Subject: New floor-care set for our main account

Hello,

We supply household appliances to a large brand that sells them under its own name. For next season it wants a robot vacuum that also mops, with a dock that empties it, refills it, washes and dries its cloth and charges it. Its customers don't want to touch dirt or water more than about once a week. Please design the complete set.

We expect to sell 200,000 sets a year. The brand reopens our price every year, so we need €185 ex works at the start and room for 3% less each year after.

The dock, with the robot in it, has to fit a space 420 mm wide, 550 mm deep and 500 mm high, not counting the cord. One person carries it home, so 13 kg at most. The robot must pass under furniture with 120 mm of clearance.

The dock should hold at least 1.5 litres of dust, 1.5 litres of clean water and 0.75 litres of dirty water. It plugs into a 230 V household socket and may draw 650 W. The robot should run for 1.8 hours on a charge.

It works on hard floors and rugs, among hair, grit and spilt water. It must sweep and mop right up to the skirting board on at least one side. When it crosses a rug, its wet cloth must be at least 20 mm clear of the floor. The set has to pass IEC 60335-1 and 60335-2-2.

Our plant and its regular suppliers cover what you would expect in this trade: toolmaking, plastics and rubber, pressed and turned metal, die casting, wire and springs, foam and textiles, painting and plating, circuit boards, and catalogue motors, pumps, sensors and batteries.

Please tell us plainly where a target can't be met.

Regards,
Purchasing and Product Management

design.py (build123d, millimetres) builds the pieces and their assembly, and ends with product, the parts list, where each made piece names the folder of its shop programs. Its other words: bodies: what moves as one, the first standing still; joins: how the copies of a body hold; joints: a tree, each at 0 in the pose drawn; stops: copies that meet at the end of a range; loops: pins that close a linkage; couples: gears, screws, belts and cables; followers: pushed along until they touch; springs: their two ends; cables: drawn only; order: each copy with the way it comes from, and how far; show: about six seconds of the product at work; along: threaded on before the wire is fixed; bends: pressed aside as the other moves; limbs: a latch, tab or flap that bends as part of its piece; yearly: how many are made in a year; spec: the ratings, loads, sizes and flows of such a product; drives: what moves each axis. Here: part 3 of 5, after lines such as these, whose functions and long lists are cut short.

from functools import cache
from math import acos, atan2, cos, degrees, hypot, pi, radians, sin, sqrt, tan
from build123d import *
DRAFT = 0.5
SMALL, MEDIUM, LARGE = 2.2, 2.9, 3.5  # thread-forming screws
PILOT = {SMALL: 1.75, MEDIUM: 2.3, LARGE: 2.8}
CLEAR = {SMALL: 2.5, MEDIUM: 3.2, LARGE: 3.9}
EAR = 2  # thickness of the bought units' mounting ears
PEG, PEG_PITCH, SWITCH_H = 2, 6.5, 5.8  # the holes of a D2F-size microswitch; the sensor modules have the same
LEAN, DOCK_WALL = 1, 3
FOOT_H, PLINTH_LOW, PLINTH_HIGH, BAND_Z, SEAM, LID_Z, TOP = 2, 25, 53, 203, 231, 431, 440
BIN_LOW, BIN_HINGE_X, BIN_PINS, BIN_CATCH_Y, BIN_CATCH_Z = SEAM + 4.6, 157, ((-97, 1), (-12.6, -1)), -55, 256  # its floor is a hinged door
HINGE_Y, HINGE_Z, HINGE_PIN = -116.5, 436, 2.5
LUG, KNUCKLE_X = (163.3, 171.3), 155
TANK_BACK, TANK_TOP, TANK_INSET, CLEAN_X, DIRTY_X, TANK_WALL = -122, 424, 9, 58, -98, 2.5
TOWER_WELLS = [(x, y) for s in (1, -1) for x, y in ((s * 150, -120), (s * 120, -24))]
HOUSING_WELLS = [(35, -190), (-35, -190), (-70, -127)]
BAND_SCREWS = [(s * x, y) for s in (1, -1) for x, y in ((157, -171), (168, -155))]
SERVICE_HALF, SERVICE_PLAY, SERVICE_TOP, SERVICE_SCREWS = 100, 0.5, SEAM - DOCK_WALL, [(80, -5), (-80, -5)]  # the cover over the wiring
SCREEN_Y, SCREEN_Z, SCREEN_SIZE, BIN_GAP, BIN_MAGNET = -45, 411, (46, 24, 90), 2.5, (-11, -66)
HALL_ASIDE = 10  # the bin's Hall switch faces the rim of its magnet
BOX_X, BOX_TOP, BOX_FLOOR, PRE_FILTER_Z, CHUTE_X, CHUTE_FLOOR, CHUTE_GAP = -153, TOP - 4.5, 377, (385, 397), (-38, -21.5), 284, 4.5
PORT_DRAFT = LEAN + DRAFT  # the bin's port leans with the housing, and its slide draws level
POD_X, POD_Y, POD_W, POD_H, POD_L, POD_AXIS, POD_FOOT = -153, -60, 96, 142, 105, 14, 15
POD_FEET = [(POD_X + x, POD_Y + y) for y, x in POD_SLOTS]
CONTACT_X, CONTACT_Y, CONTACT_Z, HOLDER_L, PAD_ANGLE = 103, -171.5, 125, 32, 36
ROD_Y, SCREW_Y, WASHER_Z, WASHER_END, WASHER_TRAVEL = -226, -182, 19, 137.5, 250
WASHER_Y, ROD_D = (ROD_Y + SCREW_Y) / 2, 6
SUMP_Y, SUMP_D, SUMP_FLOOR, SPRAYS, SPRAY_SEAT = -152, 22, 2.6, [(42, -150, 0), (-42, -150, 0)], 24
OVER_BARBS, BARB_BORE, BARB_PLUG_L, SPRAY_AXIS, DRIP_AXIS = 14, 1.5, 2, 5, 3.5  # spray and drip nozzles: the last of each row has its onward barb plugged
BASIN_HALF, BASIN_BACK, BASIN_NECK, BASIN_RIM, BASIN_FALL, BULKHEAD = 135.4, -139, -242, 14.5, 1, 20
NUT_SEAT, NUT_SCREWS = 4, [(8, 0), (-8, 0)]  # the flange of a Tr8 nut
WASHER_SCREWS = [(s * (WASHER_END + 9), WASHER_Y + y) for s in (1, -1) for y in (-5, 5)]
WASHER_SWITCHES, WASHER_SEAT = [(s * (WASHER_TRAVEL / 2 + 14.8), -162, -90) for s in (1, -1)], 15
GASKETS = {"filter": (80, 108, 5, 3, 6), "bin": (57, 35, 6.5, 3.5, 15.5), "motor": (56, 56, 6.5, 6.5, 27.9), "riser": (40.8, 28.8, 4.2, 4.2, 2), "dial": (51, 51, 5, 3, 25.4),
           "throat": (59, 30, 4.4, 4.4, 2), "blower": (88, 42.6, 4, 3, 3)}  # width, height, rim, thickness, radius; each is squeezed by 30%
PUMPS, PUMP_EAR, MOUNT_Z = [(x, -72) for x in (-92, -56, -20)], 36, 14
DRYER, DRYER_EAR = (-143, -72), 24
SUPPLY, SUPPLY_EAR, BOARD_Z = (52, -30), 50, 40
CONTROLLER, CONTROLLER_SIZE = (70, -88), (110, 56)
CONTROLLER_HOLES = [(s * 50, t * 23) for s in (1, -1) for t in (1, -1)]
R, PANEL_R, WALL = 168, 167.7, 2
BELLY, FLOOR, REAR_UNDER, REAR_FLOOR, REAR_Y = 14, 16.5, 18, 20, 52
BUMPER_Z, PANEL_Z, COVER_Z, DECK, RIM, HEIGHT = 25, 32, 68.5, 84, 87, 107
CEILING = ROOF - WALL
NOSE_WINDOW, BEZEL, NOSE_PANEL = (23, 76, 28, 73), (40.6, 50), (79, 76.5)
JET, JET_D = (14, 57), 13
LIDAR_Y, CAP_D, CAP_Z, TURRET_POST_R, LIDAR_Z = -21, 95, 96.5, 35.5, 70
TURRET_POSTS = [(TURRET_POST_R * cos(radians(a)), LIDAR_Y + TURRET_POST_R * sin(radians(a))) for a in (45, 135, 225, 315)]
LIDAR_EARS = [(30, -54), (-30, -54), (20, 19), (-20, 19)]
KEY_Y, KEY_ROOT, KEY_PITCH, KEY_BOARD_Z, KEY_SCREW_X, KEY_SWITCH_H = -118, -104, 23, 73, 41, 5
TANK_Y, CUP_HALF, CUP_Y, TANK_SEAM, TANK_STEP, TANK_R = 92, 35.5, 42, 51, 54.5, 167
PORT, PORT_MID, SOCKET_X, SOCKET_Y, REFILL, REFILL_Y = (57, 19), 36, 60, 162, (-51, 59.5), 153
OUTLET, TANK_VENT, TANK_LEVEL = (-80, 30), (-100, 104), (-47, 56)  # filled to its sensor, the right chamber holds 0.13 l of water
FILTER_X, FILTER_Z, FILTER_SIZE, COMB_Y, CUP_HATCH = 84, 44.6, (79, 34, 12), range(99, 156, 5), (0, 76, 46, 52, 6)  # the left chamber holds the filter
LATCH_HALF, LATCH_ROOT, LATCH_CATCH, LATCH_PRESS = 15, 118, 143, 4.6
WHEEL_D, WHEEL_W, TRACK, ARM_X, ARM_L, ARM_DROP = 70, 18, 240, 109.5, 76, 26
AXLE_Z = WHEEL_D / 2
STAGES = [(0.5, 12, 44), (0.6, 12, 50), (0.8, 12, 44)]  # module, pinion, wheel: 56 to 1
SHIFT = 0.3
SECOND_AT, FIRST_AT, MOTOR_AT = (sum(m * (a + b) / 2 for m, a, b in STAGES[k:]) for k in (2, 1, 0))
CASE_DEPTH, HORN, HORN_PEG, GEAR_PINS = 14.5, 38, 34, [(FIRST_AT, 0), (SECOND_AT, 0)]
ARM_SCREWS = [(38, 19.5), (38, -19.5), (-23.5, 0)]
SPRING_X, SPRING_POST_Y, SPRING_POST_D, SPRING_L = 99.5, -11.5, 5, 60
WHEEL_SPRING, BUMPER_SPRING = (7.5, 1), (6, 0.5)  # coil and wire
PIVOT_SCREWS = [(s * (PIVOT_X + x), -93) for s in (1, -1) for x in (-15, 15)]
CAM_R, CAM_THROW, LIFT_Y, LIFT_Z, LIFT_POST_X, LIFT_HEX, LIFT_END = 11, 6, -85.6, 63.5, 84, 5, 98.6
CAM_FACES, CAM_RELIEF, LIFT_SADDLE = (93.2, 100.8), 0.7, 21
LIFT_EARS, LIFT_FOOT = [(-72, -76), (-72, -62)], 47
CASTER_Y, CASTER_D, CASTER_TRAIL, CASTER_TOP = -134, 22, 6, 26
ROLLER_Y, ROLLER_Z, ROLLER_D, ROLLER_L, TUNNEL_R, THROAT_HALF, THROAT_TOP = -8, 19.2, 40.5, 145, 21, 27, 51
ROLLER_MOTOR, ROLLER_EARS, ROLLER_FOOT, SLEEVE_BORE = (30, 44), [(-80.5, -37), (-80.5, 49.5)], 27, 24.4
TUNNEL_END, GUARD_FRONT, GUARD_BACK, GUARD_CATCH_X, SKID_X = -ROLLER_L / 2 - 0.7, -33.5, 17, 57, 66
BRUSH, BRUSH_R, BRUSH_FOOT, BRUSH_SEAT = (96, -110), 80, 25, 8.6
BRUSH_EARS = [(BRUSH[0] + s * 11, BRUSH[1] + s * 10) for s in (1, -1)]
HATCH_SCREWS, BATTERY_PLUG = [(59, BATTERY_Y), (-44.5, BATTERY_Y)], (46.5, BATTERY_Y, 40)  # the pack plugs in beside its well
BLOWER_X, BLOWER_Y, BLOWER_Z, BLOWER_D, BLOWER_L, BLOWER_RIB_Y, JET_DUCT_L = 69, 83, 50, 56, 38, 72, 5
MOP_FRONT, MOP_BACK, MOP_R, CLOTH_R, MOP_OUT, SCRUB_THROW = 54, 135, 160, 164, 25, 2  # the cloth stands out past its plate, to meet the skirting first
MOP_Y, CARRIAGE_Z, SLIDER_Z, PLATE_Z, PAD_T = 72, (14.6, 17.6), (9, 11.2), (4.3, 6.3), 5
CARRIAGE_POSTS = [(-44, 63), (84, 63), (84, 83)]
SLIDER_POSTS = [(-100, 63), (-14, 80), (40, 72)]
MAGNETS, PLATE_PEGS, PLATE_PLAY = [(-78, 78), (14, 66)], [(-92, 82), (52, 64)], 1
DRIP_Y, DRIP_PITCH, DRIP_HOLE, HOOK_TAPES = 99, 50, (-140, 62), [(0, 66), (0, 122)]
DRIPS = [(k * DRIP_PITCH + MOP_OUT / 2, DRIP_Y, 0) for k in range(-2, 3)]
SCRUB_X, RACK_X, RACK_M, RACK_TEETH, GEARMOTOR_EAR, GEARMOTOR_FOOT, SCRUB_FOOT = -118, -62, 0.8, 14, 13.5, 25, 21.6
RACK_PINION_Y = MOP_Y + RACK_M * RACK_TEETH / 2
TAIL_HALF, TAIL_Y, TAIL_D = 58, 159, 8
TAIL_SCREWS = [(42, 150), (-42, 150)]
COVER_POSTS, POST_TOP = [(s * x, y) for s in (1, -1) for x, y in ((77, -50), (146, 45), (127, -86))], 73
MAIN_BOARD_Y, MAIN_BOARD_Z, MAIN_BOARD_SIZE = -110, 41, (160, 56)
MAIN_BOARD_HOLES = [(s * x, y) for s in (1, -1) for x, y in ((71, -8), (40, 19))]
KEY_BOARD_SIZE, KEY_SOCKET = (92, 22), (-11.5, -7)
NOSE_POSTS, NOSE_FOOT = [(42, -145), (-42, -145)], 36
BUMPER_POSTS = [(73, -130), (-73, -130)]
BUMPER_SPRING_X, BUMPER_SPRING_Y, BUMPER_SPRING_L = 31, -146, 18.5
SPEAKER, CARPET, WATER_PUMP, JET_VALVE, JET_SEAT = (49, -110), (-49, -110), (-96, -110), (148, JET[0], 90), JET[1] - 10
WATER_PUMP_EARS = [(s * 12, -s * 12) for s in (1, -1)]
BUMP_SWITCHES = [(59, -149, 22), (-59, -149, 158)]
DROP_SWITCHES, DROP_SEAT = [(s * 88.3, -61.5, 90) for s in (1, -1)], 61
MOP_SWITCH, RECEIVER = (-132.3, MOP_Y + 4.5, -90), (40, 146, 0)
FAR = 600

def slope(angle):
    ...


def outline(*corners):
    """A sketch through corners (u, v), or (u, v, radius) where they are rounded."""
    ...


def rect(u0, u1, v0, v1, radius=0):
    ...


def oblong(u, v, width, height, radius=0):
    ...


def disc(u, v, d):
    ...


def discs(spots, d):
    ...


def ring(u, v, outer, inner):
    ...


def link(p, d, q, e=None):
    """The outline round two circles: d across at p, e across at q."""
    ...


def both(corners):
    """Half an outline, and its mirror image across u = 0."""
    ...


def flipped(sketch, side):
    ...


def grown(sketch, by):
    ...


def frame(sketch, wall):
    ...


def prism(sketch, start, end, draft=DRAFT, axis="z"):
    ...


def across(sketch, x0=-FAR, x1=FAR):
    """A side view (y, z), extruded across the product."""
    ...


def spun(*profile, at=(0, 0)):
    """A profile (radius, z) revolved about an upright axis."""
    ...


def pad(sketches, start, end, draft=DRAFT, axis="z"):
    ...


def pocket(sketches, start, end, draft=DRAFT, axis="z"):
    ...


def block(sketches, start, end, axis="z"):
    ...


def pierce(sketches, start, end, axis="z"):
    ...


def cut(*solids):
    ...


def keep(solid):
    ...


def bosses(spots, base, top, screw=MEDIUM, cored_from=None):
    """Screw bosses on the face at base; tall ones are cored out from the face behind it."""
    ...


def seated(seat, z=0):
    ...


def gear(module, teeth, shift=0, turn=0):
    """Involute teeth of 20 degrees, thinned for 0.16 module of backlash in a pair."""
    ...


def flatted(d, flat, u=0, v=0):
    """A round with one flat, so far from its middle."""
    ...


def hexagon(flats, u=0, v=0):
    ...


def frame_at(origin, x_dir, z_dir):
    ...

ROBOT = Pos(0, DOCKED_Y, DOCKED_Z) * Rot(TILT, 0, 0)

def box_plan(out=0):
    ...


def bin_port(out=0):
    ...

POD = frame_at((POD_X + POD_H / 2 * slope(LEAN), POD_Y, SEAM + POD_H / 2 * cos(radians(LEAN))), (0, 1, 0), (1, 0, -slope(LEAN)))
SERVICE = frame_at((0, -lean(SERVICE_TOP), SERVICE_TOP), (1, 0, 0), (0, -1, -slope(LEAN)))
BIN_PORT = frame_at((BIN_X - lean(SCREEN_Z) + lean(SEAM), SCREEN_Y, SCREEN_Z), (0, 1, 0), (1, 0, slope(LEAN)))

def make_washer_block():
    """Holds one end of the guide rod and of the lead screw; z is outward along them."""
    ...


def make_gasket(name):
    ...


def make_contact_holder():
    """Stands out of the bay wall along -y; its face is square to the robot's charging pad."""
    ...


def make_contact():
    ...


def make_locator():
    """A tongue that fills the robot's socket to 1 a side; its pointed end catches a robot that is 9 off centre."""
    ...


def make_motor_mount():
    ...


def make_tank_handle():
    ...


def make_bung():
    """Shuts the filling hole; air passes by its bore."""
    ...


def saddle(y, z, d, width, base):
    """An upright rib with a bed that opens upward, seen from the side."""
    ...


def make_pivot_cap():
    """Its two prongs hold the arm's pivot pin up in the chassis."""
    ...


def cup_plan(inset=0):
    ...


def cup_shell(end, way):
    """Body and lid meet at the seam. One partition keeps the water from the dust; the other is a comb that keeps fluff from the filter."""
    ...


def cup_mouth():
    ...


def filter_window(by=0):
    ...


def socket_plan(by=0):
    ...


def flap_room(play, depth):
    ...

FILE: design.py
def make_cup():
    with BuildPart() as cup:
        cup_shell(REAR_FLOOR + 0.2, -1)
        cut(cup_mouth())
        pierce(disc(*OUTLET, 8), TANK_Y - 1, TANK_Y + 4, "y")
        pierce(oblong(0, PORT_MID, PORT[0] - 5, PORT[1] - 5, 1), 140, R, "y")
        pocket([socket_plan(), flipped(socket_plan(), -1)], SOCKET_Y, 140, axis="y")  # the seats taper with the sockets, which are welded in watertight
        cut(flap_room(0, 2))
    return cup.part


def refill_hole():
    return prism(disc(*REFILL, 8), REFILL_Y - 3, REFILL_Y + 1, 0, "y")


def make_cup_lid():
    x, z, top = *REFILL, COVER_Z - 0.3
    with BuildPart() as lid:
        cup_shell(top, 1)
        cut(prism(disc(0, 0, 2 * R), TANK_STEP, top, 0) - prism(disc(0, 0, 2 * TANK_R - 0.8), TANK_STEP, top))  # a step over its rim
        add(prism(rect(x - 12, x + 12, REFILL_Y - WALL, R, 3), TANK_SEAM, top - 1, -DRAFT) & prism(cup_plan(1), TANK_SEAM, top))
        pocket(oblong(x, z, 20, 12.8, 6.3), REFILL_Y, R, -DRAFT, "y")  # its flat floor seats the refill valve
        cut(refill_hole())
        pierce(disc(*TANK_VENT, 4), top - 3, top)  # for the vent
        pad(grown(oblong(*CUP_HATCH), 3.5), top - 1, top - 2 * WALL)  # seat of the hatch
        pierce(grown(oblong(*CUP_HATCH), 2), top - WALL, top)
        pierce(oblong(*CUP_HATCH), top - 2 * WALL, top)
    return lid.part


def make_cup_hatch():
    """Peels out by its tab, so that the dust chamber can be wiped and rinsed."""
    plan = oblong(*CUP_HATCH)
    with BuildPart() as hatch:
        block(grown(plan, 2.03), -WALL, 0)
        pad(frame(grown(plan, 0.4), 2.6), -WALL, -WALL - 4, 3)
        pad(oblong(0, CUP_HATCH[1], 28, 32, 8), -WALL, -9, 3)
        pocket(oblong(0, CUP_HATCH[1], 24, 28, 6), 0, -7, 3)
        pad(oblong(0, CUP_HATCH[1], 26, 2.6), -7.5, -0.5, 2)
    return hatch.part


def make_socket():
    with BuildPart() as socket:
        pad(socket_plan(), SOCKET_Y, 145, axis="y")
        pad(socket_plan((145 - SOCKET_Y) * slope(DRAFT)), 145, 138, 25, "y")
        keep(prism(disc(0, 0, 2 * TANK_R - 0.3), 0, HEIGHT, 0))
        cut(prism(socket_plan(-1.6), 163, 146, 3, "y"), prism(socket_plan(-2.5), 146, 140, 25, "y"))
    return socket.part


def make_flap():
    """Bonded along its upper edge: the robot's suction holds it shut, the dock's draws it open."""
    with BuildPart() as flap:
        add(flap_room(0.5, 1.2))
    return flap.part

def make_latch():
    """A leaf that is welded to the tank's lid at its front end; pressing the button lowers the barb."""
    z, root, back, catch = COVER_Z - 0.3, LATCH_ROOT, TANK_R + 1.2, LATCH_CATCH
    side = outline((root - 10, z), (root, z), (root + 6, z + 3.5), (158.8, z + 3.5), (158.8, RIM - 2.3), (back, RIM - 2.3), (back, TANK_SEAM + 6), (back + 3.4, TANK_SEAM + 6), (back + 3.4, TANK_SEAM + 8), (back + 2, TANK_SEAM + 11),
                   (back + 2, RIM - 0.3, 2.5), (156.8, RIM - 0.3), (156.8, z + 5.8), (catch, z + 5.8), (catch, 76.7), (catch - 0.8, 76.7), (catch - 6, z + 5.8), (root + 5.2, z + 5.8), (root - 0.8, z + 2.3), (root - 10, z + 2.3))
    with BuildPart() as latch:
        pad(side, 0, LATCH_HALF, axis="x")
        pad(side, 0, -LATCH_HALF, axis="x")
    return latch.part


# ---------------------------------------------------------------- robot: wheel modules (x toward the pivot, z outward)
def arm_place(side):
    return frame_at((side * ARM_X, 0, AXLE_Z), (0, -1, 0), (side, 0, 0))


def arm_plan(inset=0):
    return link((0, 0), 43 - 2 * inset, (MOTOR_AT, 0), 30 - 2 * inset) + link((MOTOR_AT, 0), 29.8 - 2 * inset, (ARM_L, 0), 12 - 2 * inset)


def arm_outline():
    return arm_plan() + [link((x, y), 5.6, (x if y else x + 8, y / 2)) for x, y in ARM_SCREWS]


def make_arm_case():
    with BuildPart() as case:
        pad(arm_outline(), -CASE_DEPTH, 0, LEAN)
        pocket(arm_plan(WALL) - rect(ARM_L - 4.2, FAR, -FAR, FAR), -CASE_DEPTH, -WALL, LEAN)
        pad([disc(ARM_L, 0, 8)], 0, 1.5)
        pad(disc(0, 0, 23), 0, 5, LEAN)
        block(discs(GEAR_PINS, 5), -WALL - 0.35, -1)
        block(disc(SECOND_AT, 0, 5), 0, 1.2)  # caps one pin; the motor covers the other
        pierce(disc(0, 0, 19.1) - [disc(10.45 * cos(k * pi / 6), 10.45 * sin(k * pi / 6), 2) for k in range(12)], 0, 5)  # seat of a 6800 bearing, with crush ribs
        pierce(discs(GEAR_PINS, 1.98), -3, 0)
        pierce([disc(0, 0, 16.5), disc(MOTOR_AT, 0, 8.1), disc(ARM_L, 0, 4.2), *discs([(MOTOR_AT, 8), (MOTOR_AT, -8)], 2.7)], -CASE_DEPTH, 2)
        pocket(disc(ARM_L, 0, 4.2), -1.5, -CASE_DEPTH, -LEAN)
        pierce(discs(ARM_SCREWS, PILOT[SMALL]), -CASE_DEPTH, -6.6)
        pocket(discs(ARM_SCREWS, PILOT[SMALL]), -6.6, -4, 3)
    return case.part


def make_arm_lid(side):
    """Its horn takes the spring and the lift's cam."""
    up, low = -side, -CASE_DEPTH - WALL
    with BuildPart() as lid:
        block(arm_outline() + link((ARM_L, 0), 9, (ARM_L, up * (HORN - 3))), low, -CASE_DEPTH)
        pad(rect(ARM_L + 2, ARM_L + 4.5, up * 9, up * 31), -CASE_DEPTH, -8.5, 0)
        block(rect(ARM_L - 4.5, ARM_L + 4.5, up * 10, up * 29.5), -CASE_DEPTH, -12.5)
        pad(disc(ARM_L, up * HORN_PEG, 4), -CASE_DEPTH, -5)
        block(discs(GEAR_PINS, 5), low - 1.2, -CASE_DEPTH + 0.35)
        pad(disc(ARM_L, 0, 8), low, low - 2)
        pierce(discs(GEAR_PINS, 2.05), low + 0.1, -13)
        pierce([disc(0, 0, 8.2), disc(ARM_L, 0, 4.2), *discs(ARM_SCREWS, CLEAR[SMALL])], low - 2, -13)
    return lid.part


def pinion(stage):
    return gear(STAGES[stage][0], STAGES[stage][1], SHIFT, 180 / STAGES[stage][1])


def wheel_of(stage):
    return gear(STAGES[stage][0], STAGES[stage][2], -SHIFT)


def make_motor_pinion():
    with BuildPart() as small:
        block(pinion(0), -7, -2.4)
        pierce(flatted(2.25, 0.83), -7, -2.4)
    return small.part


def make_first_gear():
    with BuildPart() as first:
        block(wheel_of(0), -6.2, -2.6)
        block(pinion(1), -14, -6.2)
        pierce(disc(0, 0, 2.2), -14, -2.6)
    return first.part


def make_second_gear():
    with BuildPart() as second:
        block(wheel_of(1), -14, -10.1)
        block(pinion(2), -10.1, -2.6)
        pocket(ring(0, 0, 24, 7), -14, -12.4)
        pierce(disc(0, 0, 2.2), -14, -2.6)
    return second.part


def make_wheel_gear():
    with BuildPart() as last:
        block(wheel_of(2), -9.6, -2.8)
        pocket(ring(0, 0, 28.5, 12.4), -9.6, -7.5)
        pocket(ring(0, 0, 28.5, 12.4), -2.8, -4.9)
        add(spun((0, -16.3), (4, -16.3), (4, -14.3), (5.5, -14.3), (5.6, -9.6), (6.2, -2.8), (6.1, 0), (5.01, 0), (5.01, 5), (0, 5)))
        pad(flatted(10, 3.8), 5, 12, LEAN)
        cut(prism(disc(0, 0, 5.6), -16.3, 1, LEAN), prism(disc(0, 0, PILOT[MEDIUM]), 4.1, 12, 0), prism(disc(0, 0, PILOT[MEDIUM]), 4.1, 2.5, 3))
    return last.part


def make_wheel():
    """Its inner ring laps the bearing's boss, as a labyrinth against hair."""
    middle, r = TRACK / 2 - ARM_X, WHEEL_D / 2 - 4
    with BuildPart() as wheel:
        pad(ring(0, 0, 2 * r, 2 * r - 4.6), 13, middle - WHEEL_W / 2, LEAN)
        pad(ring(0, 0, 2 * r, 2 * r - 4.6), 13, middle + WHEEL_W / 2, LEAN)
        block(disc(0, 0, 2 * r - 2), 12, 14)
        pad([ring(0, 0, 28, 24.6)] + [rect(13.5, r - 1.5, -0.8, 0.8).moved(Rot(0, 0, a)) for a in range(0, 360, 60)], 12, 2, LEAN)
        pad(disc(0, 0, 13.8), 12, 5.8, LEAN)
        block(disc(0, 0, 12.4), 5.05, 5.8)  # bears on the inner ring only
        pocket(flatted(10.04, 3.82), 5, 12, LEAN)
        pierce(disc(0, 0, CLEAR[MEDIUM]), 12, 14)
    return wheel.part


def make_tyre():
    r, lugs = WHEEL_D / 2, 20
    with BuildPart() as tyre:
        block(ring(0, 0, 2 * r - 4, 2 * r - 9.4), -WHEEL_W / 2, WHEEL_W / 2)
        for way, turn in ((1, 0), (-1, 180 / lugs)):  # two staggered rows of tread
            block([(rect(r - 3, r + 1, -3, 3) & disc(0, 0, 2 * r)).moved(Rot(0, 0, turn + k * 360 / lugs)) for k in range(lugs)], 0, way * WHEEL_W / 2)
    return tyre.part


def make_spring(outer, wire, length):
    with BuildPart() as spring:
        block(ring(0, 0, outer, outer - 2 * wire), 0, length)
    return spring.part


def make_lift_shaft():
    with BuildPart() as shaft:
        block(hexagon(LIFT_HEX), -LIFT_END, LIFT_END)
    return shaft.part


def make_lift_cam():
    """z is outward along the shaft, which stops on the floor of its bore; the hub is the shaft's journal."""
    (inner, outer), mouth = CAM_FACES, LIFT_POST_X - 3
    with BuildPart() as cam:
        block(disc(CAM_THROW, 0, 2 * CAM_R), inner, outer)
        pocket(disc(CAM_THROW, 0, 2 * CAM_R - 5) - disc(0, 0, 10), outer, inner + 2.4)
        pad(disc(0, 0, 9.3), inner, mouth, LEAN)
        pierce(hexagon(LIFT_HEX - 0.04), inner, LIFT_END)
        pocket(hexagon(LIFT_HEX - 0.04), inner, mouth, -LEAN)
        pocket(hexagon(LIFT_HEX + 1.4), mouth, mouth + 1.2, 30)
    return cam.part


# ---------------------------------------------------------------- robot: caster and brushes
def make_caster_fork():
    cheek = link((CASTER_TRAIL, CASTER_D / 2), 9, (2, CASTER_TOP - 6), 22) & rect(-FAR, FAR, 0, CASTER_TOP - 1)
    with BuildPart() as fork:
        pad(disc(0, 0, 39), CASTER_TOP, 13, LEAN)
        pocket(disc(0, 0, 35.4), 13, CASTER_TOP - 2.5, LEAN)
        add([across(cheek & rect(-8, 12, 0, FAR)) & prism(rect(s * 7.2, s * 10.2, -FAR, FAR), CASTER_TOP - 1, 5) for s in (1, -1)])
        pad(disc(0, 0, 9), CASTER_TOP, CASTER_TOP + 6, LEAN)  # turns in the chassis and takes the knocks
        pierce(disc(0, 0, 4.97), CASTER_TOP - 3, CASTER_TOP + 6)
        pierce(disc(CASTER_TRAIL, CASTER_D / 2, 2.97), -11, 11, "x")
    return fork.part


def make_caster_wheel():
    r = CASTER_D / 2
    with BuildPart() as wheel:
        add(spun((1.6, -7), (3.6, -7), (3.8, -1.1), (r - 2.6, -1.1), (r - 2.4, -6.5), (r - 1, -6.5, 0.5), (r, -2, 12), (r, 2, 12), (r - 1, 6.5, 0.5), (r - 2.4, 6.5), (r - 2.6, 1.1), (3.8, 1.1), (3.6, 7), (1.6, 7)))
    return wheel.part


STEM_D, STEM_HEAD, STEM_L, STEM_GROOVE = 5, (8, 1.2), 13, (4, 10.7, 11.45)


def make_caster_stem():
    r, (head, high), (groove, low, top) = STEM_D / 2, STEM_HEAD, STEM_GROOVE
    with BuildPart() as stem:
        add(spun((0, -high), (head / 2, -high), (head / 2, 0), (r, 0), (r, low), (groove / 2, low), (groove / 2, top), (r, top), (r, STEM_L - 0.4), (r - 0.4, STEM_L), (0, STEM_L)))
    return stem.part


def make_roller_core():
    """z runs from its square, driven end to its idle end."""
    with BuildPart() as core:
        pad(disc(0, 0, 25), ROLLER_L, 0)
        pocket(disc(0, 0, 20.6), ROLLER_L, 2.2)
        pad(oblong(0, 0, 8, 8, 1), 0, -7.2)
        pocket(oblong(0, 0, 4, 4, 0.5), 2.3, -5.2)
    return core.part


def make_roller_sleeve():
    """Six vanes in a V draw hair and dirt to the throat."""
    vanes = disc(0, 0, 27.6) + [rect(12, ROLLER_D / 2 - 0.1, -0.9, 0.9).moved(Rot(0, 0, a)) for a in range(0, 360, 60)]
    middle = vanes.faces()[0].moved(Pos(0, 0, ROLLER_L / 2))
    with BuildPart() as sleeve:
        add([Solid.extrude_linear_with_rotation(middle, (0, 0, ROLLER_L / 2), (0, 0, way * (ROLLER_L / 2 - 0.5)), way * 25) for way in (1, -1)])
        pocket(disc(0, 0, SLEEVE_BORE), ROLLER_L, 0)
    return sleeve.part


def make_roller_plug():
    with BuildPart() as plug:
        add(spun((0, 7), (2.5, 7, 0.5), (2.5, 0), (10.33, 0), (10.24, -10), (8.4, -10), (8.2, -2.2), (1, -2.2), (0.9, 4), (0, 4)))
    return plug.part


def make_roller_bush():
    with BuildPart() as bush:
        add(spun((2.6, 0.3), (8.12, 0.3), (7.96, 9.5), (6.05, 9.5), (5.9, 2.5), (4.6, 2.5), (4.5, 7.5), (2.6, 7.5)))
    return bush.part


SILL = [(15.2, BELLY - 2.6), (16.2, BELLY - 2.6), (CUP_Y - 3.1, 26), (CUP_Y - 3.1, 28.6), (15.2, BELLY - 0.3)]


def guard_plan():
    return rect(-90, 88, GUARD_FRONT, GUARD_BACK, 4.5)


def guard_room():
    return prism(grown(guard_plan(), -2.2), BELLY, 7, 10) & prism(rect(TUNNEL_END, FAR, -FAR, FAR), BELLY, 0)


def guard_clips(profile):
    ends = [30] + [0] * (min(corner[1] for corner in profile) < BELLY)
    return [across(outline(*profile)) & prism(oblong(s * GUARD_CATCH_X, 0, 14, FAR), BELLY, end) for s in (1, -1) for end in ends]


GUARD_HOOK = [(GUARD_FRONT + y, z) for y, z in ((2, BELLY - 2), (2, BELLY), (0, BELLY), (-0.1, FLOOR + 0.3), (-1.8, FLOOR + 2), (-3.45, FLOOR + 2), (-3.5, FLOOR), (-2.05, FLOOR), (-1.95, BELLY - 2))]
GUARD_CATCH = [(GUARD_BACK + y, *rest) for y, *rest in ((-2, BELLY - 2), (-2, BELLY), (0, BELLY), (0.2, 28, 1.5), (5, 28, 1.5), (5.15, FLOOR + 4), (6.2, FLOOR + 0.6), (6.2, FLOOR), (5.25, FLOOR), (5.1, 7), (3.8, 7), (3.55, 26.4), (1.75, 26.4), (1.55, BELLY - 2))]


def make_roller_guard():
    """Hooks in at the front; two catches behind let it swing down when a finger and thumb press them."""
    with BuildPart() as guard:
        add(prism(guard_plan(), BELLY, 5, 10) & prism(rect(TUNNEL_END - WALL, FAR, -FAR, FAR), BELLY, 0))
        add(guard_clips(GUARD_HOOK) + guard_clips(GUARD_CATCH))
        cut(guard_room())
        add(across(outline(*SILL), -THROAT_HALF + 0.5, THROAT_HALF - 0.5))  # leads the dirt up to the cup
        add(across(saddle(ROLLER_Y, ROLLER_Z, 16.1, 20, 6) & rect(-FAR, FAR, 0, ROLLER_Z - 2.5)) & prism(rect(77.7, 80.3, -FAR, FAR), 6, 30))  # bed of the bush
        pad(oblong(83.5, ROLLER_Y, 2.4, 14), 6, 25)  # keeps the roller in its socket
        pierce(rect(TUNNEL_END + 0.2, ROLLER_L / 2 + 1, ROLLER_Y - 17, ROLLER_Y + 17), 4, 8)
        pierce(disc(ROLLER_Y, ROLLER_Z, 12), TUNNEL_END - 3, TUNNEL_END + 1, "x")
    return guard.part


SQUEEGEE = [(9.5, 5), (15, 5), (15, 3.9), (11.6, 3.9), (11.2, 0.1), (10.2, 0.1), (9.6, 3.9)]


def make_squeegee():
    """Shuts the mouth against the floor behind the roller."""
    with BuildPart() as lip:
        block(outline(*SQUEEGEE), -ROLLER_L / 2, ROLLER_L / 2, "x")
    return lip.part


def make_brush_hub():
    """Slips onto the shaft's flat and comes off with one screw; one arm, along +x, holds the tuft."""
    with BuildPart() as hub:
        pad(disc(0, 0, 17), 9, 5.5, 10)
        pad(disc(0, 0, 17), 9, 12.5, 20)
        pad(disc(0, 0, 8), 12, BELLY)
        pad(link((0, 0), 9, (20, 0), 5), 9, 5.5, 3)
        pocket(ring(0, 0, 12.5, 8), 5.5, 10.2)
        pierce(flatted(4.1, 1.55), BRUSH_SEAT, BELLY)
        pierce(disc(0, 0, 4.5), 5.5, BRUSH_SEAT - 1.5)
        pierce(disc(0, 0, 2.3), 5.5, BRUSH_SEAT)
        pierce(rect(13, 24, -1.55, 1.55), 5, 7.3)
    return hub.part


# ---------------------------------------------------------------- robot: mop
def make_mop_carriage():
    low, high = CARRIAGE_Z
    pitch = pi * RACK_M
    teeth = [(RACK_X + k * pitch + u * (pitch / 4 - 0.06 - v * slope(20)), MOP_Y + v) for k in range(-12, 3) for u, v in ((-1, -1.25 * RACK_M), (-1, RACK_M), (1, RACK_M), (1, -1.25 * RACK_M))]
    plan = outline((-134, 56, 3), (96, 56, 3), (96, 90, 3), (RACK_X + 9, 90), (RACK_X + 9, MOP_Y - RACK_M * 1.25), *teeth[::-1], (RACK_X - 34, MOP_Y - RACK_M * 1.25), (RACK_X - 34, 90), (-134, 90, 3))
    with BuildPart() as carriage:
        block(plan, low, high)
        pad(discs(SLIDER_POSTS, 8.4), low, SLIDER_Z[1] + 0.15)
        pad(discs(SLIDER_POSTS, 4.8), SLIDER_Z[1] + 1, SLIDER_Z[0] - 0.15, 0)
        bosses([(SCRUB_X, MOP_Y + s * GEARMOTOR_EAR) for s in (1, -1)], high, SCRUB_FOOT, SMALL)
        pierce([link((x, y), 5.3, (x - MOP_OUT, y)) for x, y in CARRIAGE_POSTS] + [disc(SCRUB_X, MOP_Y, 7), *discs(SLIDER_POSTS, PILOT[SMALL])], SLIDER_Z[0] - 1, high)
    return carriage.part


def make_rack_pinion():
    with BuildPart() as small:
        block(gear(RACK_M, RACK_TEETH, 0, -90 + 180 / RACK_TEETH), CARRIAGE_Z[0] - 0.6, CARRIAGE_Z[1])
        pierce(flatted(3.92, 1.47), 0, 30)
    return small.part


def make_eccentric():
    with BuildPart() as crank:
        block(disc(0, SCRUB_THROW, 11), SLIDER_Z[0] - 0.2, 12.6)
        pierce(flatted(3.92, 1.47), 0, 30)
    return crank.part


def make_scrub_slider():
    """The plate's first peg drives it from a round hole; the second stands in a slot."""
    (low, high), (first, (u, v)) = SLIDER_Z, PLATE_PEGS
    with BuildPart() as slider:
        block(rect(-130, 60, 57, 89, 4), low, high)
        pad(discs(MAGNETS, 11.5), high, high + 1.1)
        pierce(discs(MAGNETS, 8.15), low, low + 2)
        pierce([link((x - SCRUB_THROW - 0.3, y), 5.05, (x + SCRUB_THROW + 0.3, y)) for x, y in SLIDER_POSTS] + [disc(*first, 4.2), link((u - PLATE_PLAY, v), 4.2, (u + PLATE_PLAY, v))]
               + [link((SCRUB_X, MOP_Y - SCRUB_THROW - 0.5), 11.2, (SCRUB_X, MOP_Y + SCRUB_THROW + 0.5))], low, high)
    return slider.part


def mop_plan(inset=0):
    return disc(0, 0, 2 * (MOP_R - inset)) & rect(-FAR, FAR, MOP_FRONT + inset, MOP_BACK - inset)


def mop_bead(d):
    """Runs along the front edge of the plate."""
    return across(link((MOP_FRONT - 2.2, PLATE_Z[0] + 2.5), d, (MOP_FRONT - 2.2, 0), d + 0.3)) & prism(disc(0, 0, 2 * MOP_R), PLATE_Z[0], BELLY)


def mop_channel():
    return mop_bead(3.6)


def make_mop_plate():
    low, high = PLATE_Z
    with BuildPart() as plate:
        pad(mop_plan(), low, 8.6)
        pocket(mop_plan(2), 8.6, high)
        add(mop_bead(7))
        cut(mop_channel())
        pad(discs(MAGNETS, 11.5), high, SLIDER_Z[0])
        pad([oblong(0, 92, FAR, 1.6) & mop_plan(1), *(rect(x - 0.8, x + 0.8, 92, MOP_BACK - 1) for x in range(-75, 76, DRIP_PITCH))], high, 8.6)  # a trough under each drip nozzle
        pad([rect(x - 0.8, x + 0.8, 58, 88) for x in (-108, -40, 28)], high, SLIDER_Z[0])
        pad(discs(PLATE_PEGS, 4), high, SLIDER_Z[1] + 0.3)
        pierce(discs(MAGNETS, 8.15), SLIDER_Z[0] - 2, SLIDER_Z[0])
        pierce([disc(k * DRIP_PITCH + s * MOP_OUT / 2, DRIP_Y, 1.6) for k in range(-2, 3) for s in (1, -1)], low, high)  # lets the water through to the pad
        pierce([oblong(x, y, 120.4, 12.4, 1) for x, y in HOOK_TAPES], low, low + 0.6)
    return plate.part


def make_mop_pad():
    with BuildPart() as cloth:
        block(disc(0, 0, 2 * CLOTH_R) & rect(-FAR, FAR, MOP_FRONT + 1, MOP_BACK - 1), 0, PAD_T)
    return cloth.part


def make_tail_bracket():
    top = REAR_UNDER
    plan = disc(0, 0, 2 * TANK_R) & rect(-TAIL_HALF, TAIL_HALF, 143, FAR)
    with BuildPart() as tail:
        pad(plan, top, 10.5, LEAN)
        pocket(grown(plan, -2), top, 12.5, LEAN)
        pierce(discs(TAIL_SCREWS, CLEAR[SMALL]), 10, 13)
        pad([rect(s * 4.6, s * 7.2, TAIL_Y - 4, TAIL_Y + 4, 1) for s in (1, -1)], 11, 1.6)
        pad(rect(-12, 12, TANK_R - 2.6, TANK_R - 0.6), 11, 7)
        pierce(disc(TAIL_Y, TAIL_D / 2, 1.96), -8, 8, "x")
    return tail.part


def make_tail_roller():
    with BuildPart() as roller:
        add(spun((1.1, -4.3), (3, -4.3), (TAIL_D / 2, -2, 3), (TAIL_D / 2, 2, 3), (3, 4.3), (1.1, 4.3)))
    return roller.part


def make_blower_sleeve():
    with BuildPart() as sleeve:
        block(ring(0, 0, BLOWER_D + 4, BLOWER_D - 1.2), -6, 6)
    return sleeve.part


def make_jet_duct():
    """Caps the blower: its spigot feeds the edge jet, its holes let the rest of the air out to the vent."""
    r, end = BLOWER_D / 2, BLOWER_L + JET_DUCT_L
    with BuildPart() as duct:
        add(spun((r + 0.14, BLOWER_L - 10), (r + 1.8, BLOWER_L - 10), (r + 1.6, BLOWER_L - 0.4), (20, end), (4.5, end), (4.3, end + 9), (2.8, end + 9), (3, end - 1.8), (19.3, end - 1.8), (r - 0.02, BLOWER_L - 1.2)))
        pierce([disc(12.5 * cos(radians(a)), 12.5 * sin(radians(a)), 9) for a in range(-90, 136, 55)], end - 2, end)
    return duct.part


def make_blower_inlet():
    """Gathers the air from the whole face of the filter; its spigot stands in the blower's eye."""
    plan = oblong(FILTER_X, FILTER_Z, *GASKETS["blower"][:2], 3)
    with BuildPart() as inlet:
        pad(plan, TANK_Y - 2.1, BLOWER_Y, axis="y")
        pocket(grown(plan, -2.4), TANK_Y - 2.1, BLOWER_Y + 1.8, axis="y")
        pad(disc(BLOWER_X, BLOWER_Z, 27.95), BLOWER_Y, BLOWER_Y - 5, LEAN, "y")
        pocket(disc(BLOWER_X, BLOWER_Z, 25), BLOWER_Y + 1.8, BLOWER_Y - 5, LEAN, "y")
    return inlet.part


def make_main_board():
    x, y = MAIN_BOARD_SIZE[0] / 2, MAIN_BOARD_SIZE[1] / 2
    with BuildPart() as board:
        block(outline(*both([(x, y, 2), (x, -y + 12, 2), (x - 12, -y, 2)])), 0, 1.6)
        pierce(discs(MAIN_BOARD_HOLES, 3.2), 0, 1.6)
    return board.part


def make_key_board():
    with BuildPart() as board:
        block(oblong(0, 0, *KEY_BOARD_SIZE, 2), 0, 1.6)
        pierce(discs([(KEY_SCREW_X, 0), (-KEY_SCREW_X, 0)], 2.7), 0, 1.6)
    return board.part


# ---------------------------------------------------------------- bought parts, to their catalogue sizes; little of their insides is drawn
def make_turned(*profile):
    with BuildPart() as part:
        add(spun(*profile))
    return part.part


def make_sleeve(outer, bore, low, high):
    with BuildPart() as part:
        block(ring(0, 0, outer, bore) if bore else disc(0, 0, outer), low, high)
    return part.part


def make_screw(d, length, head, high, pointed=True):
    tip = [(0, -length), (0.1 * d, -length), (d / 2, 0.8 * d - length)] if pointed else [(0, -length), (0.38 * d, -length), (d / 2, 0.12 * d - length)]
    with BuildPart() as screw:
        add(spun(*tip, (d / 2, 0), (head / 2, 0), (head / 2, 0.55 * high), (head / 3, high), (0, high)))
        pierce(oblong(0, 0, 0.55 * head, 0.12 * head) + oblong(0, 0, 0.12 * head, 0.55 * head), 0.45 * high, high)
    return screw.part


def make_pin(d, length):
    return make_turned((0, 0), (0.4 * d, 0), (d / 2, 0.1 * d), (d / 2, length - 0.1 * d), (0.4 * d, length), (0, length))


def make_clip():
    with BuildPart() as clip:
        block(ring(0, 0, 9, 4) - outline((0, 1.7), (0, -1.7), (5, -1.9), (5, 1.9)), 0, 0.7)
    return clip.part


def make_wheel_motor():
    with BuildPart() as motor:
        add(spun((1.2, -2), (4, -2), (4, 0), (13.85, 0, 1), (13.85, 29, 1), (4, 29), (4, 30), (10, 30), (10, 31.2), (1.2, 31.2)))
        pierce(discs([(0, 8), (0, -8)], 2.5), 0, 3.5)
    return motor.part


def make_wheel_motor_rotor():
    with BuildPart() as rotor:
        block(flatted(2.3, 0.85), -7, -2.2)
        add(spun((0, -2.2), (1.15, -2.2), (1.15, 31.6), (6, 31.6), (6, 34), (0, 34)))  # with the encoder's magnet disc
    return rotor.part


def make_gearmotor(d, low, high, ear, foot, screw):
    """Stands upright on two ears, with its output downward."""
    with BuildPart() as motor:
        add(spun((2.05, low), (d / 2, low), (d / 2, low + 15), (d / 2 - 1.5, low + 15), (d / 2 - 1.5, high, 1), (0, high), (0, low + 12), (2.05, low + 12)))
        block(link((-ear, 0), 6.4, (ear, 0)) - disc(0, 0, 8), foot, foot + EAR)
        pierce(discs([(ear, 0), (-ear, 0)], CLEAR[screw]), foot, foot + EAR)
    return motor.part


def make_output(end, low, tapped=0):
    with BuildPart() as shaft:
        block(flatted(4, 1.5), end, low - 2)
        block(disc(0, 0, 4), low - 2, low + 11.9)
        if tapped:
            pierce(disc(0, 0, 2), end, end + tapped)
    return shaft.part


def make_roller_gearmotor():
    face = TUNNEL_END - WALL - 0.2
    with BuildPart() as motor:
        block(link((ROLLER_Y, ROLLER_Z), 26, ROLLER_MOTOR, 31), face - 12.4, face, "x")
        block(disc(*ROLLER_MOTOR, 28), face, face + 33, "x")
        block([rect(-85, -76, ROLLER_EARS[0][1] - 4, ROLLER_Y - 6), rect(-85, -76, 18, ROLLER_EARS[1][1] + 3)], ROLLER_FOOT, ROLLER_FOOT + 2.5)
        pierce(discs(ROLLER_EARS, CLEAR[MEDIUM]), ROLLER_FOOT, ROLLER_FOOT + 2.5)
        pierce(disc(ROLLER_Y, ROLLER_Z, 16.1), face - 11, face, "x")
    return motor.part


def make_roller_socket():
    face = TUNNEL_END - WALL - 0.2
    with BuildPart() as socket:
        block(disc(ROLLER_Y, ROLLER_Z, 16), face - 10.9, face - 0.1, "x")
        pierce(oblong(ROLLER_Y, ROLLER_Z, 8.1, 8.1, 0.5), face - 4.5, face + 1, "x")
    return socket.part


def make_lift_gearmotor():
    with BuildPart() as motor:
        block(rect(LIFT_Y - 13, -54, LIFT_FOOT, LIFT_FOOT + 32, 3), -66, -44, "x")
        block(disc(-55, LIFT_Z, 22), -54, -23, "y")
        block(rect(-76, -65, -80, -58), LIFT_FOOT, LIFT_FOOT + 2.5)
        pierce(discs(LIFT_EARS, CLEAR[MEDIUM]), LIFT_FOOT, LIFT_FOOT + 2.5)
        pierce(disc(LIFT_Y, LIFT_Z, 12.1), -67, -43, "x")
    return motor.part


def make_lift_output():
    with BuildPart() as sleeve:
        block(disc(0, 0, 12) - hexagon(LIFT_HEX - 0.02), -66, -44)
        block([ring(0, 0, 15, 10)], -67.1, -66.1)
        block([ring(0, 0, 15, 10)], -43.9, -42.9)
        block(ring(0, 0, 12, 10), -66.2, -43.8)
    return sleeve.part


def make_lidar_base():
    with BuildPart() as base:
        block(disc(0, LIDAR_Y, 72), 62, 78)
        block([link((0, LIDAR_Y), 12, ear, 8) for ear in LIDAR_EARS], LIDAR_Z, LIDAR_Z + 2.5)
        block(link((0, LIDAR_Y), 50, (50, -10), 26), 73, 78)  # belt guard
        block(disc(50, -10, 24), 56, 73)  # belt motor
        pierce(discs(LIDAR_EARS, CLEAR[MEDIUM]), LIDAR_Z, LIDAR_Z + 2.5)
        pierce(disc(0, LIDAR_Y, 30.1), 66, 80)
    return base.part


def make_lidar_head():
    with BuildPart() as head:
        add(spun((0, 66.1), (15, 66.1), (15, 78.5), (30, 78.5), (30, 96, 1), (0, 96), at=(0, LIDAR_Y)))
        pierce(discs([(9, 91.5), (-9, 91.5)], 6.5), LIDAR_Y - 31, LIDAR_Y - 24, "y")
    return head.part


def make_fan(d, length, ends=0):
    """A through-flow fan's case: in by the eye at z = 0, out by the ports at the far end."""
    r, e = d / 2, ends / 2
    with BuildPart() as case:
        add(spun(*([(14, 0), (e, 0), (e, 8), (r, 8, 4), (r, length - 8, 4), (e, length - 8), (e, length)] if ends else [(14, 0), (r, 0, 2), (r, length, 4)]),
                 (0, length), (0, length - 4), (2.55, length - 4), (2.55, 22), (r - 4, 22), (r - 4, 11), (14, 11)))
        pierce([disc(15 * cos(k * pi / 3), 15 * sin(k * pi / 3), 9) for k in range(6)], 21, length)
    return case.part


def make_impeller(d, length):
    with BuildPart() as impeller:
        add(spun((0, 13), (2.5, 13), (5, 19.5), (d / 2 - 6, 19.5), (d / 2 - 6, 21.5), (2.5, 21.5), (2.5, length - 4.1), (0, length - 4.1)))
        block([link((9, 0), 1.2, (d / 2 - 13, 10)).moved(Rot(0, 0, a)) for a in range(0, 360, 40)], 12, 19.5)
    return impeller.part


def make_box(width, depth, low, high, radius=1):
    with BuildPart() as unit:
        block(oblong(0, 0, width, depth, radius), low, high)
    return unit.part


def make_screen():
    with BuildPart() as screen:
        pad(bin_port(-0.08), 0, 10, PORT_DRAFT)
        pad(bin_port(-0.5), 10, SCREEN_SIZE[2], 2)
        cut(prism(bin_port(-1.5), 0, SCREEN_SIZE[2] - 1, 2))
    return screen.part


def make_pre_filter():
    with BuildPart() as foam:
        block(box_plan(0.3), *PRE_FILTER_Z)
    return foam.part


def make_pegged(width, depth, height):
    """A switch, sensor or valve with two holes for pegs."""
    with BuildPart() as unit:
        block(oblong(0, 0, width, depth, 0.6), 0, height)
        pierce(discs([(-PEG_PITCH / 2, 0), (PEG_PITCH / 2, 0)], PEG), 0, 6)
    return unit.part


def make_barbed(depth, height, axis):
    """A nozzle in a water line."""
    with BuildPart() as unit:
        add(make_pegged(OVER_BARBS, depth, height))
        pierce(disc(0, axis, BARB_BORE), OVER_BARBS / 2 - BARB_PLUG_L, OVER_BARBS / 2, "x")  # the onward barb's mouth
    return unit.part


def make_barb_plug():
    stem = (BARB_BORE + 0.05) / 2  # a press fit
    return make_turned((0, -BARB_PLUG_L), (stem - 0.2, -BARB_PLUG_L), (stem, 0.5 - BARB_PLUG_L), (stem, 0), (1.5, 0), (1.5, 1.5), (0, 1.5))


def make_battery_socket():
    """Snaps into a panel 2 thick."""
    with BuildPart() as socket:
        block(oblong(0, 0, 9.9, 13.9, 0.5), -8, 8)
        block(oblong(0, 0, 12.5, 17, 0.5), -1.5, 0)
        pad(oblong(0, 0, 5, 14.9), WALL + 0.1, 6, 7)
        pierce(oblong(0, 0, 7, 11), -8, -2)
    return socket.part


def make_switch_lever(tip):
    with BuildPart() as lever:
        block(outline((-5.8, 3.25), (-3, 3.25), (5.8, tip), (5.76, tip + 0.15), (-3.02, 3.4), (-5.8, 3.4)), 1, SWITCH_H - 1)
    return lever.part


def make_nose_sensor():
    with BuildPart() as sensor:
        block(rect(-37, 37, -152, -141, 2), NOSE_FOOT + 2, 66)
        block([rect(s * 30, s * 46, -149, -141, 1) for s in (1, -1)], NOSE_FOOT, NOSE_FOOT + 2.5)
        block(disc(0, BEZEL[1] + 1.5, 15), -152, -159.5, "y")
        pierce(discs(NOSE_POSTS, CLEAR[MEDIUM]), NOSE_FOOT, NOSE_FOOT + 2.5)
    return sensor.part


def make_eared(body, low, high, ears, foot, screw, axis="z"):
    """A pump, fan or supply that stands on two ears."""
    with BuildPart() as unit:
        block(body, low, high, axis)
        block(link(ears[0], 8, ears[1]), foot, foot + EAR)
        pierce(discs(ears, CLEAR[screw]), foot, foot + EAR)
    return unit.part


def make_pleated(width, height, thickness, radius):
    with BuildPart() as pleats:
        block(oblong(0, 0, width, height, radius), 0, thickness)
        count = int((width - 8) / 5)
        cut(*(prism(outline((u - 2.2, thickness + 0.1), (u + 2.2, thickness + 0.1), (u, 1.5)), -height / 2 + 4, height / 2 - 4, 0, "y") for u in ((k - (count - 1) / 2) * 5 for k in range(count))))
    return pleats.part


def make_cup_filter():
    """The lip of its rubber frame is 0.4 larger all round than the window, and snaps in behind the wall."""
    back, (_, height, _) = TANK_Y + FILTER_SIZE[2], FILTER_SIZE
    with BuildPart() as pleats:
        block(filter_window(0.02), TANK_Y + 0.3, TANK_Y + 3, "y")
        block(filter_window(0.4), TANK_Y + 2.4, back, "y")
        pierce([outline((x - 1.3, back + 0.1), (x + 1.3, back + 0.1), (x, TANK_Y + 1.5)) for x in range(FILTER_X - 36, FILTER_X + 37, 3)], FILTER_Z - height / 2 + 2, FILTER_Z + height / 2 - 2)
    return pleats.part


def make_bristles():
    with BuildPart() as tuft:
        block(rect(13, 24, -1.52, 1.52), 5.5, 7.3)
        add([Solid.extrude(Face(Wire.make_polygon([(23, k * 0.6 + v, z) for v, z in ((-0.25, 5.6), (0.25, 5.6), (0.25, 7.2), (-0.25, 7.2))])), (BRUSH_R - 23, k * 2.4, -6)) for k in range(-2, 3)])
    return tuft.part


def make_plug():
    with BuildPart() as plug:
        block(disc(0, 0, 36.5) & oblong(0, 0, 32, 32), 0, 4)
        pad(oblong(0, 0, 18, 30, 6), 4, 40, 6)
        block(discs([(0, 9.5), (0, -9.5)], 4.8), 0, -19)
    return plug.part


def make_washer_motor():
    with BuildPart() as motor:
        add(spun((1.55, 0), (11, 0), (11, 16), (10, 16), (10, 34, 1), (0, 34), (0, 10), (1.55, 10)))
        pierce(discs([(0, 8), (0, -8)], 2), 0, 4)
    return motor.part


def make_lead_screw():
    end = WASHER_END
    with BuildPart() as screw:
        add(spun((0, -end - 2.6), (2.85, -end - 2.6), (2.85, -end + 0.1), (4, -end + 0.1), (4, end - 0.1), (2.85, end - 0.1), (2.85, end + 2.6), (0, end + 2.6)))
        pierce(flatted(2.98, 1), end - 5, end + 4)
    return screw.part


def make_lead_nut():
    with BuildPart() as nut:
        block(ring(0, 0, 10.2, 8.1), -7.5, NUT_SEAT)
        block(ring(0, 0, 22, 8.1) - discs(NUT_SCREWS, CLEAR[MEDIUM]), NUT_SEAT, NUT_SEAT + 3.5)
    return nut.part


def make_jet_valve():
    """Its spigot blows straight through the nozzle in the side panel."""
    with BuildPart() as valve:
        add(make_pegged(22, 13, 20))
        block(ring(0, JET[1] - JET_SEAT, 7, 5), -6.5, -14.6, "y")
    return valve.part

def make_washer_output():
    with BuildPart() as shaft:
        block(flatted(3, 1), -8, -0.2)
        block(disc(0, 0, 3), -0.2, 9.9)
    return shaft.part


# ---------------------------------------------------------------- places
SIDES = (1, -1)
UNDER = Rot(180, 0, 0)
ALONG_X = Plane.YZ.location
FORWARD = Plane.XZ.location  # z toward -y
ARMS = [ROBOT * arm_place(side) for side in SIDES]
CASTER = ROBOT * Pos(0, CASTER_Y)
BRUSH_HUB = ROBOT * Pos(*BRUSH) * Rot(0, 0, 140)
ROLLER = ROBOT * Pos(-ROLLER_L / 2, ROLLER_Y, ROLLER_Z) * ALONG_X
LIFT = ROBOT * Pos(0, LIFT_Y, LIFT_Z)
BLOWER = ROBOT * Pos(BLOWER_X, BLOWER_Y, BLOWER_Z) * FORWARD
SUCTION_D, SUCTION_L = 80, POD_L - 10.4
SUCTION = POD * Pos(0, POD_AXIS, POD_L - 6.45) * UNDER
SCRUB_DOWN = GEARMOTOR_FOOT - SCRUB_FOOT
MOP_MOTORS = [ROBOT * Pos(RACK_X, RACK_PINION_Y), ROBOT * Pos(SCRUB_X, MOP_Y, -SCRUB_DOWN)]
WASHER_ENDS = [frame_at((s * WASHER_END, WASHER_Y, WASHER_Z), (0, s, 0), (s, 0, 0)) for s in SIDES]
WASHER_MOTOR = WASHER_ENDS[0] * Pos(SCREW_Y - WASHER_Y, 0, 4)
PARKED = -WASHER_TRAVEL / 2
LEAD_NUT = Pos(PARKED, SCREW_Y, WASHER_Z) * ALONG_X
FACING = (Pos(0, 0, SWITCH_H) * UNDER, Pos())  # a left switch lies on its other side
SWITCHES = [*(seated(seat, WASHER_SEAT) * turn for seat, turn in zip(WASHER_SWITCHES, FACING)), *(ROBOT * seated(seat, CEILING - 1.5 - SWITCH_H) * turn for seat, turn in zip(BUMP_SWITCHES, FACING)),
            *(ROBOT * seated(seat, DROP_SEAT) * turn for seat, turn in zip(DROP_SWITCHES, FACING)), ROBOT * seated(MOP_SWITCH, REAR_FLOOR + 0.5)]
FREE, PRESSED = [1, 3, 4, 5, 6], [2, 7]  # the parked washer and the mop at home keep their switches pressed
LEVELS = [frame_at((x - side * (3.4 - (LID_Z - DOCK_WALL - z) * slope(DRAFT)), -150, z), (0, 1, 0), (-side, 0, -slope(DRAFT))) for side, x, z in ((1, CLEAN_X, 250), (-1, DIRTY_X, 395))]
LEVELS += [frame_at((60, BASIN_BACK + 2.2 - 7.3 * slope(DRAFT), 12), (0, 0, 1), (0, 1, slope(DRAFT)))]  # stops the wash before the basin is full
LEVELS += [ROBOT * frame_at((TANK_LEVEL[0], TANK_Y - 2.9 + (TANK_LEVEL[1] - FLOOR + 0.5) * slope(DRAFT), TANK_LEVEL[1]), (1, 0, 0), (0, -1, slope(DRAFT)))]  # stops the refill when the robot's tank is full
HALL_SENSORS = [BIN_PORT * Pos(BIN_MAGNET[0] + HALL_ASIDE, BIN_MAGNET[1], -DOCK_WALL) * UNDER, frame_at((-106.9 - 19 * slope(DRAFT), -156, SEAM - 7), (0, 1, 0), (1, 0, slope(DRAFT)))]  # bin and dirty tank in place
SPRAY_NOZZLES, DRIP_NOZZLES = [seated(seat, SPRAY_SEAT) for seat in SPRAYS], [ROBOT * seated(seat, REAR_UNDER - 0.5) * UNDER for seat in DRIPS]
LINE_ENDS = [last * Pos(OVER_BARBS / 2, 0, axis) * ALONG_X for last, axis in ((SPRAY_NOZZLES[0], SPRAY_AXIS), (DRIP_NOZZLES[-1], DRIP_AXIS))]
HINGE_PINS = [Pos(s * (KNUCKLE_X + 9.7) - 10, HINGE_Y, HINGE_Z - 0.5) * ALONG_X for s in SIDES] + [Pos(BIN_HINGE_X, y + 10 * s + 10, BIN_LOW) * FORWARD for y, s in BIN_PINS]
HOLDERS = [Pos(s * CONTACT_X, CONTACT_Y, CONTACT_Z) * Rot(0, 90 - s * 90, 0) for s in SIDES]
CONTACTS = [frame_at((s * CONTACT_X, CONTACT_Y, CONTACT_Z + 10.2), (0, 0, -1), (-s * sin(radians(PAD_ANGLE)), -cos(radians(PAD_ANGLE)), 0)) for s in SIDES]


def on_robot(spots, z, turn=Pos()):
    return [ROBOT * Pos(x, y, z) * turn for x, y in spots]


def on_dock(spots, z):
    return [Pos(x, y, z) for x, y in spots]


PUMP_EARS = [(0, s * PUMP_EAR) for s in SIDES]
DRYER_EARS = [(s * DRYER_EAR, s * 34) for s in SIDES]
SUPPLY_EARS = [(s * SUPPLY_EAR, 0) for s in SIDES]
moved_by = lambda origin, spots: [(origin[0] + x, origin[1] + y) for x, y in spots]
SHIMS = {"carriage": on_robot(CARRIAGE_POSTS, CARRIAGE_Z[0] - 0.7), "slider": on_robot(SLIDER_POSTS, SLIDER_Z[0] - 0.65), "bumper": on_robot(BUMPER_POSTS, BELLY - 3.1)}
SCREWS = {
    "Small screw": {
        "hatch": on_robot(HATCH_SCREWS, BELLY - 2, UNDER), "turret": on_robot(TURRET_POSTS, CEILING, UNDER), "keys": on_robot([(s * KEY_SCREW_X, KEY_Y) for s in SIDES], KEY_BOARD_Z - 1.6, UNDER),
        "tail": on_robot(TAIL_SCREWS, 10.5, UNDER), "carriage": [p * UNDER for p in SHIMS["carriage"]], "slider": [p * UNDER for p in SHIMS["slider"]],
        "rack motor": on_robot([(RACK_X + s * GEARMOTOR_EAR, RACK_PINION_Y) for s in SIDES], GEARMOTOR_FOOT + EAR),
        "scrub motor": on_robot([(SCRUB_X, MOP_Y + s * GEARMOTOR_EAR) for s in SIDES], SCRUB_FOOT + EAR), "water pump": on_robot(moved_by(WATER_PUMP, WATER_PUMP_EARS), BRUSH_FOOT + EAR)},
    "Long screw": {
        "left arm": [ARMS[0] * Pos(x, y, -CASE_DEPTH - WALL) * UNDER for x, y in ARM_SCREWS], "right arm": [ARMS[1] * Pos(x, y, -CASE_DEPTH - WALL) * UNDER for x, y in ARM_SCREWS],
        "bumper": [p * UNDER for p in SHIMS["bumper"]]},
    "Screw": {
        "left wheel": [ARMS[0] * Pos(0, 0, 14)], "right wheel": [ARMS[1] * Pos(0, 0, 14)], "pivots": on_robot(PIVOT_SCREWS, BELLY - 2, UNDER),
        "cover": on_robot(COVER_POSTS, POST_TOP - 1.8, UNDER), "brush motor": on_robot(BRUSH_EARS, BRUSH_FOOT + EAR), "roller motor": on_robot(ROLLER_EARS, ROLLER_FOOT + 2.5),
        "lift motor": on_robot(LIFT_EARS, LIFT_FOOT + 2.5), "lidar": on_robot(LIDAR_EARS, LIDAR_Z + 2.5), "nose": on_robot(NOSE_POSTS, NOSE_FOOT + 2.5),
        "main board": on_robot(moved_by((0, MAIN_BOARD_Y), MAIN_BOARD_HOLES), MAIN_BOARD_Z + 1.6),
        "washer": on_dock(WASHER_SCREWS, WASHER_Z - 2.5), "lead nut": [LEAD_NUT * Pos(*spot, NUT_SEAT + 3.5) for spot in NUT_SCREWS], "pumps": on_dock([spot for pump in PUMPS for spot in moved_by(pump, PUMP_EARS)] + moved_by(DRYER, DRYER_EARS), MOUNT_Z + EAR),
        "supply": on_dock(moved_by(SUPPLY, SUPPLY_EARS), BOARD_Z + EAR), "controller": on_dock(moved_by(CONTROLLER, CONTROLLER_HOLES), BOARD_Z + 1.6),
        "service": [SERVICE * Pos(u, v) * UNDER for u, v in SERVICE_SCREWS]},
    "Dock screw": {"tower": on_dock(TOWER_WELLS, PLINTH_HIGH + 2.5), "band": on_dock(BAND_SCREWS, BAND_Z + 2.5), "pod": on_dock(POD_FEET, SEAM + 2.5), "housing": on_dock(HOUSING_WELLS, SEAM + 2.5)},
    "Motor screw": {name: [arm * Pos(MOTOR_AT, s * 8, -WALL) * UNDER for s in SIDES] for name, arm in zip(("left motor", "right motor"), ARMS)},
    "Washer screw": {"washer motor": [WASHER_MOTOR * Pos(s * 8, 0, -4) * UNDER for s in SIDES]},
    "Brush screw": {"side brush": [BRUSH_HUB * Pos(0, 0, BRUSH_SEAT - 1.5) * UNDER]},
}


def places(groups):
    return [place for group in groups.values() for place in group]


def numbered(piece, groups, wanted):
    owners = [name for name, group in groups.items() for _ in group]
    return [f"{piece}-{k + 1}" for k, name in enumerate(owners) if name in wanted]


def screws(*wanted):
    return [copy for piece, groups in SCREWS.items() for copy in numbered(piece, groups, wanted)]


def shims(*wanted):
    return numbered("Shim", SHIMS, wanted)


def copies(piece, *numbers):
    return [f"{piece}-{k}" for k in numbers]


def levers(*numbers):
    return [f"Switch lever-{FREE.index(k) + 1}" if k in FREE else f"Pressed lever-{PRESSED.index(k) + 1}" for k in numbers]


def switches(*numbers):
    return copies("Switch", *numbers) + levers(*numbers)


def one(*pieces):
    return [f"{piece}-1" for piece in pieces]


def at(x, y, z, place=ROBOT):
    return [round(v, 3) for v in (place * Pos(x, y, z)).position]


def way(x, y, z, place=ROBOT):
    return [round(v, 6) for v in (place * Pos(x, y, z)).position - place.position]


if __name__ == "__main__":
    small_screw, long_screw, screw, dock_screw = make_screw(SMALL, 6.5, 4.2, 1.83), make_screw(SMALL, 9.5, 4.2, 1.83), make_screw(MEDIUM, 9.5, 5.5, 2.41), make_screw(LARGE, 13, 6.6, 2.9)
    motor_screw, washer_screw, shim = make_screw(2.5, 5, 5, 2.1, False), make_screw(2, 6, 4, 1.6, False), make_sleeve(7, 3.2, 0, 0.5)
    foot, switch, sensor = make_turned((0, -2), (6.7, -2), (8, 0), (0, 0)), make_pegged(12.8, 6.5, SWITCH_H), make_pegged(13, 8, 6)
    lever, pressed_lever, keeper, level_sensor = make_switch_lever(5.75), make_switch_lever(4.8), make_sleeve(8, 0, 0, 2), make_box(12, 20, 0, 5)
    washer_block, holder, contact, locator, motor_mount = make_washer_block(), make_contact_holder(), make_contact(), make_locator(), make_motor_mount()
    pump = make_eared(disc(0, MOUNT_Z + 13.5, 27), -31, 31, PUMP_EARS, MOUNT_Z, MEDIUM, "y")
    tank_valve = make_turned((2, -12), (3.3, -12), (4.5, -10), (4.5, -1.5), (9, -1.5), (9, 0), (6.95, 0), (6.95, 9), (2, 9))
    tank_handle, bung, spray, drip, hook_tape = make_tank_handle(), make_bung(), make_barbed(10, 9, SPRAY_AXIS), make_barbed(7, 6.5, DRIP_AXIS), make_box(120, 12, 0, 0.6)
    valve_socket = make_turned((0, 0), (9.95, 0), (9.95, 6), (8, 8), (8, 22), (5.8, 22), (4.55, 20), (4.55, 11), (0, 11))
    hinge_pin, gear_pin, pivot_pin = make_pin(HINGE_PIN, 20), make_pin(2, 16), make_pin(4, 30)
    bin_gasket, hall_sensor, barb_plug = make_gasket("bin"), make_box(8, 12, 0, 3), make_barb_plug()
    arm_case, motor_pinion, first_gear, second_gear, wheel_gear = make_arm_case(), make_motor_pinion(), make_first_gear(), make_second_gear(), make_wheel_gear()
    wheel, tyre, wheel_motor, wheel_rotor, pivot_cap = make_wheel(), make_tyre(), make_wheel_motor(), make_wheel_motor_rotor(), make_pivot_cap()
    outer_ring, inner_ring = make_sleeve(19, 13, 0, 5), make_sleeve(12.9, 10, 0, 5)
    wheel_spring, bumper_spring, lift_cam = make_spring(*WHEEL_SPRING, SPRING_L), make_spring(*BUMPER_SPRING, BUMPER_SPRING_L), make_lift_cam()
    mop_motor, mop_output = make_gearmotor(19, 21, 58, GEARMOTOR_EAR, GEARMOTOR_FOOT, SMALL), make_output(12.4, 21)
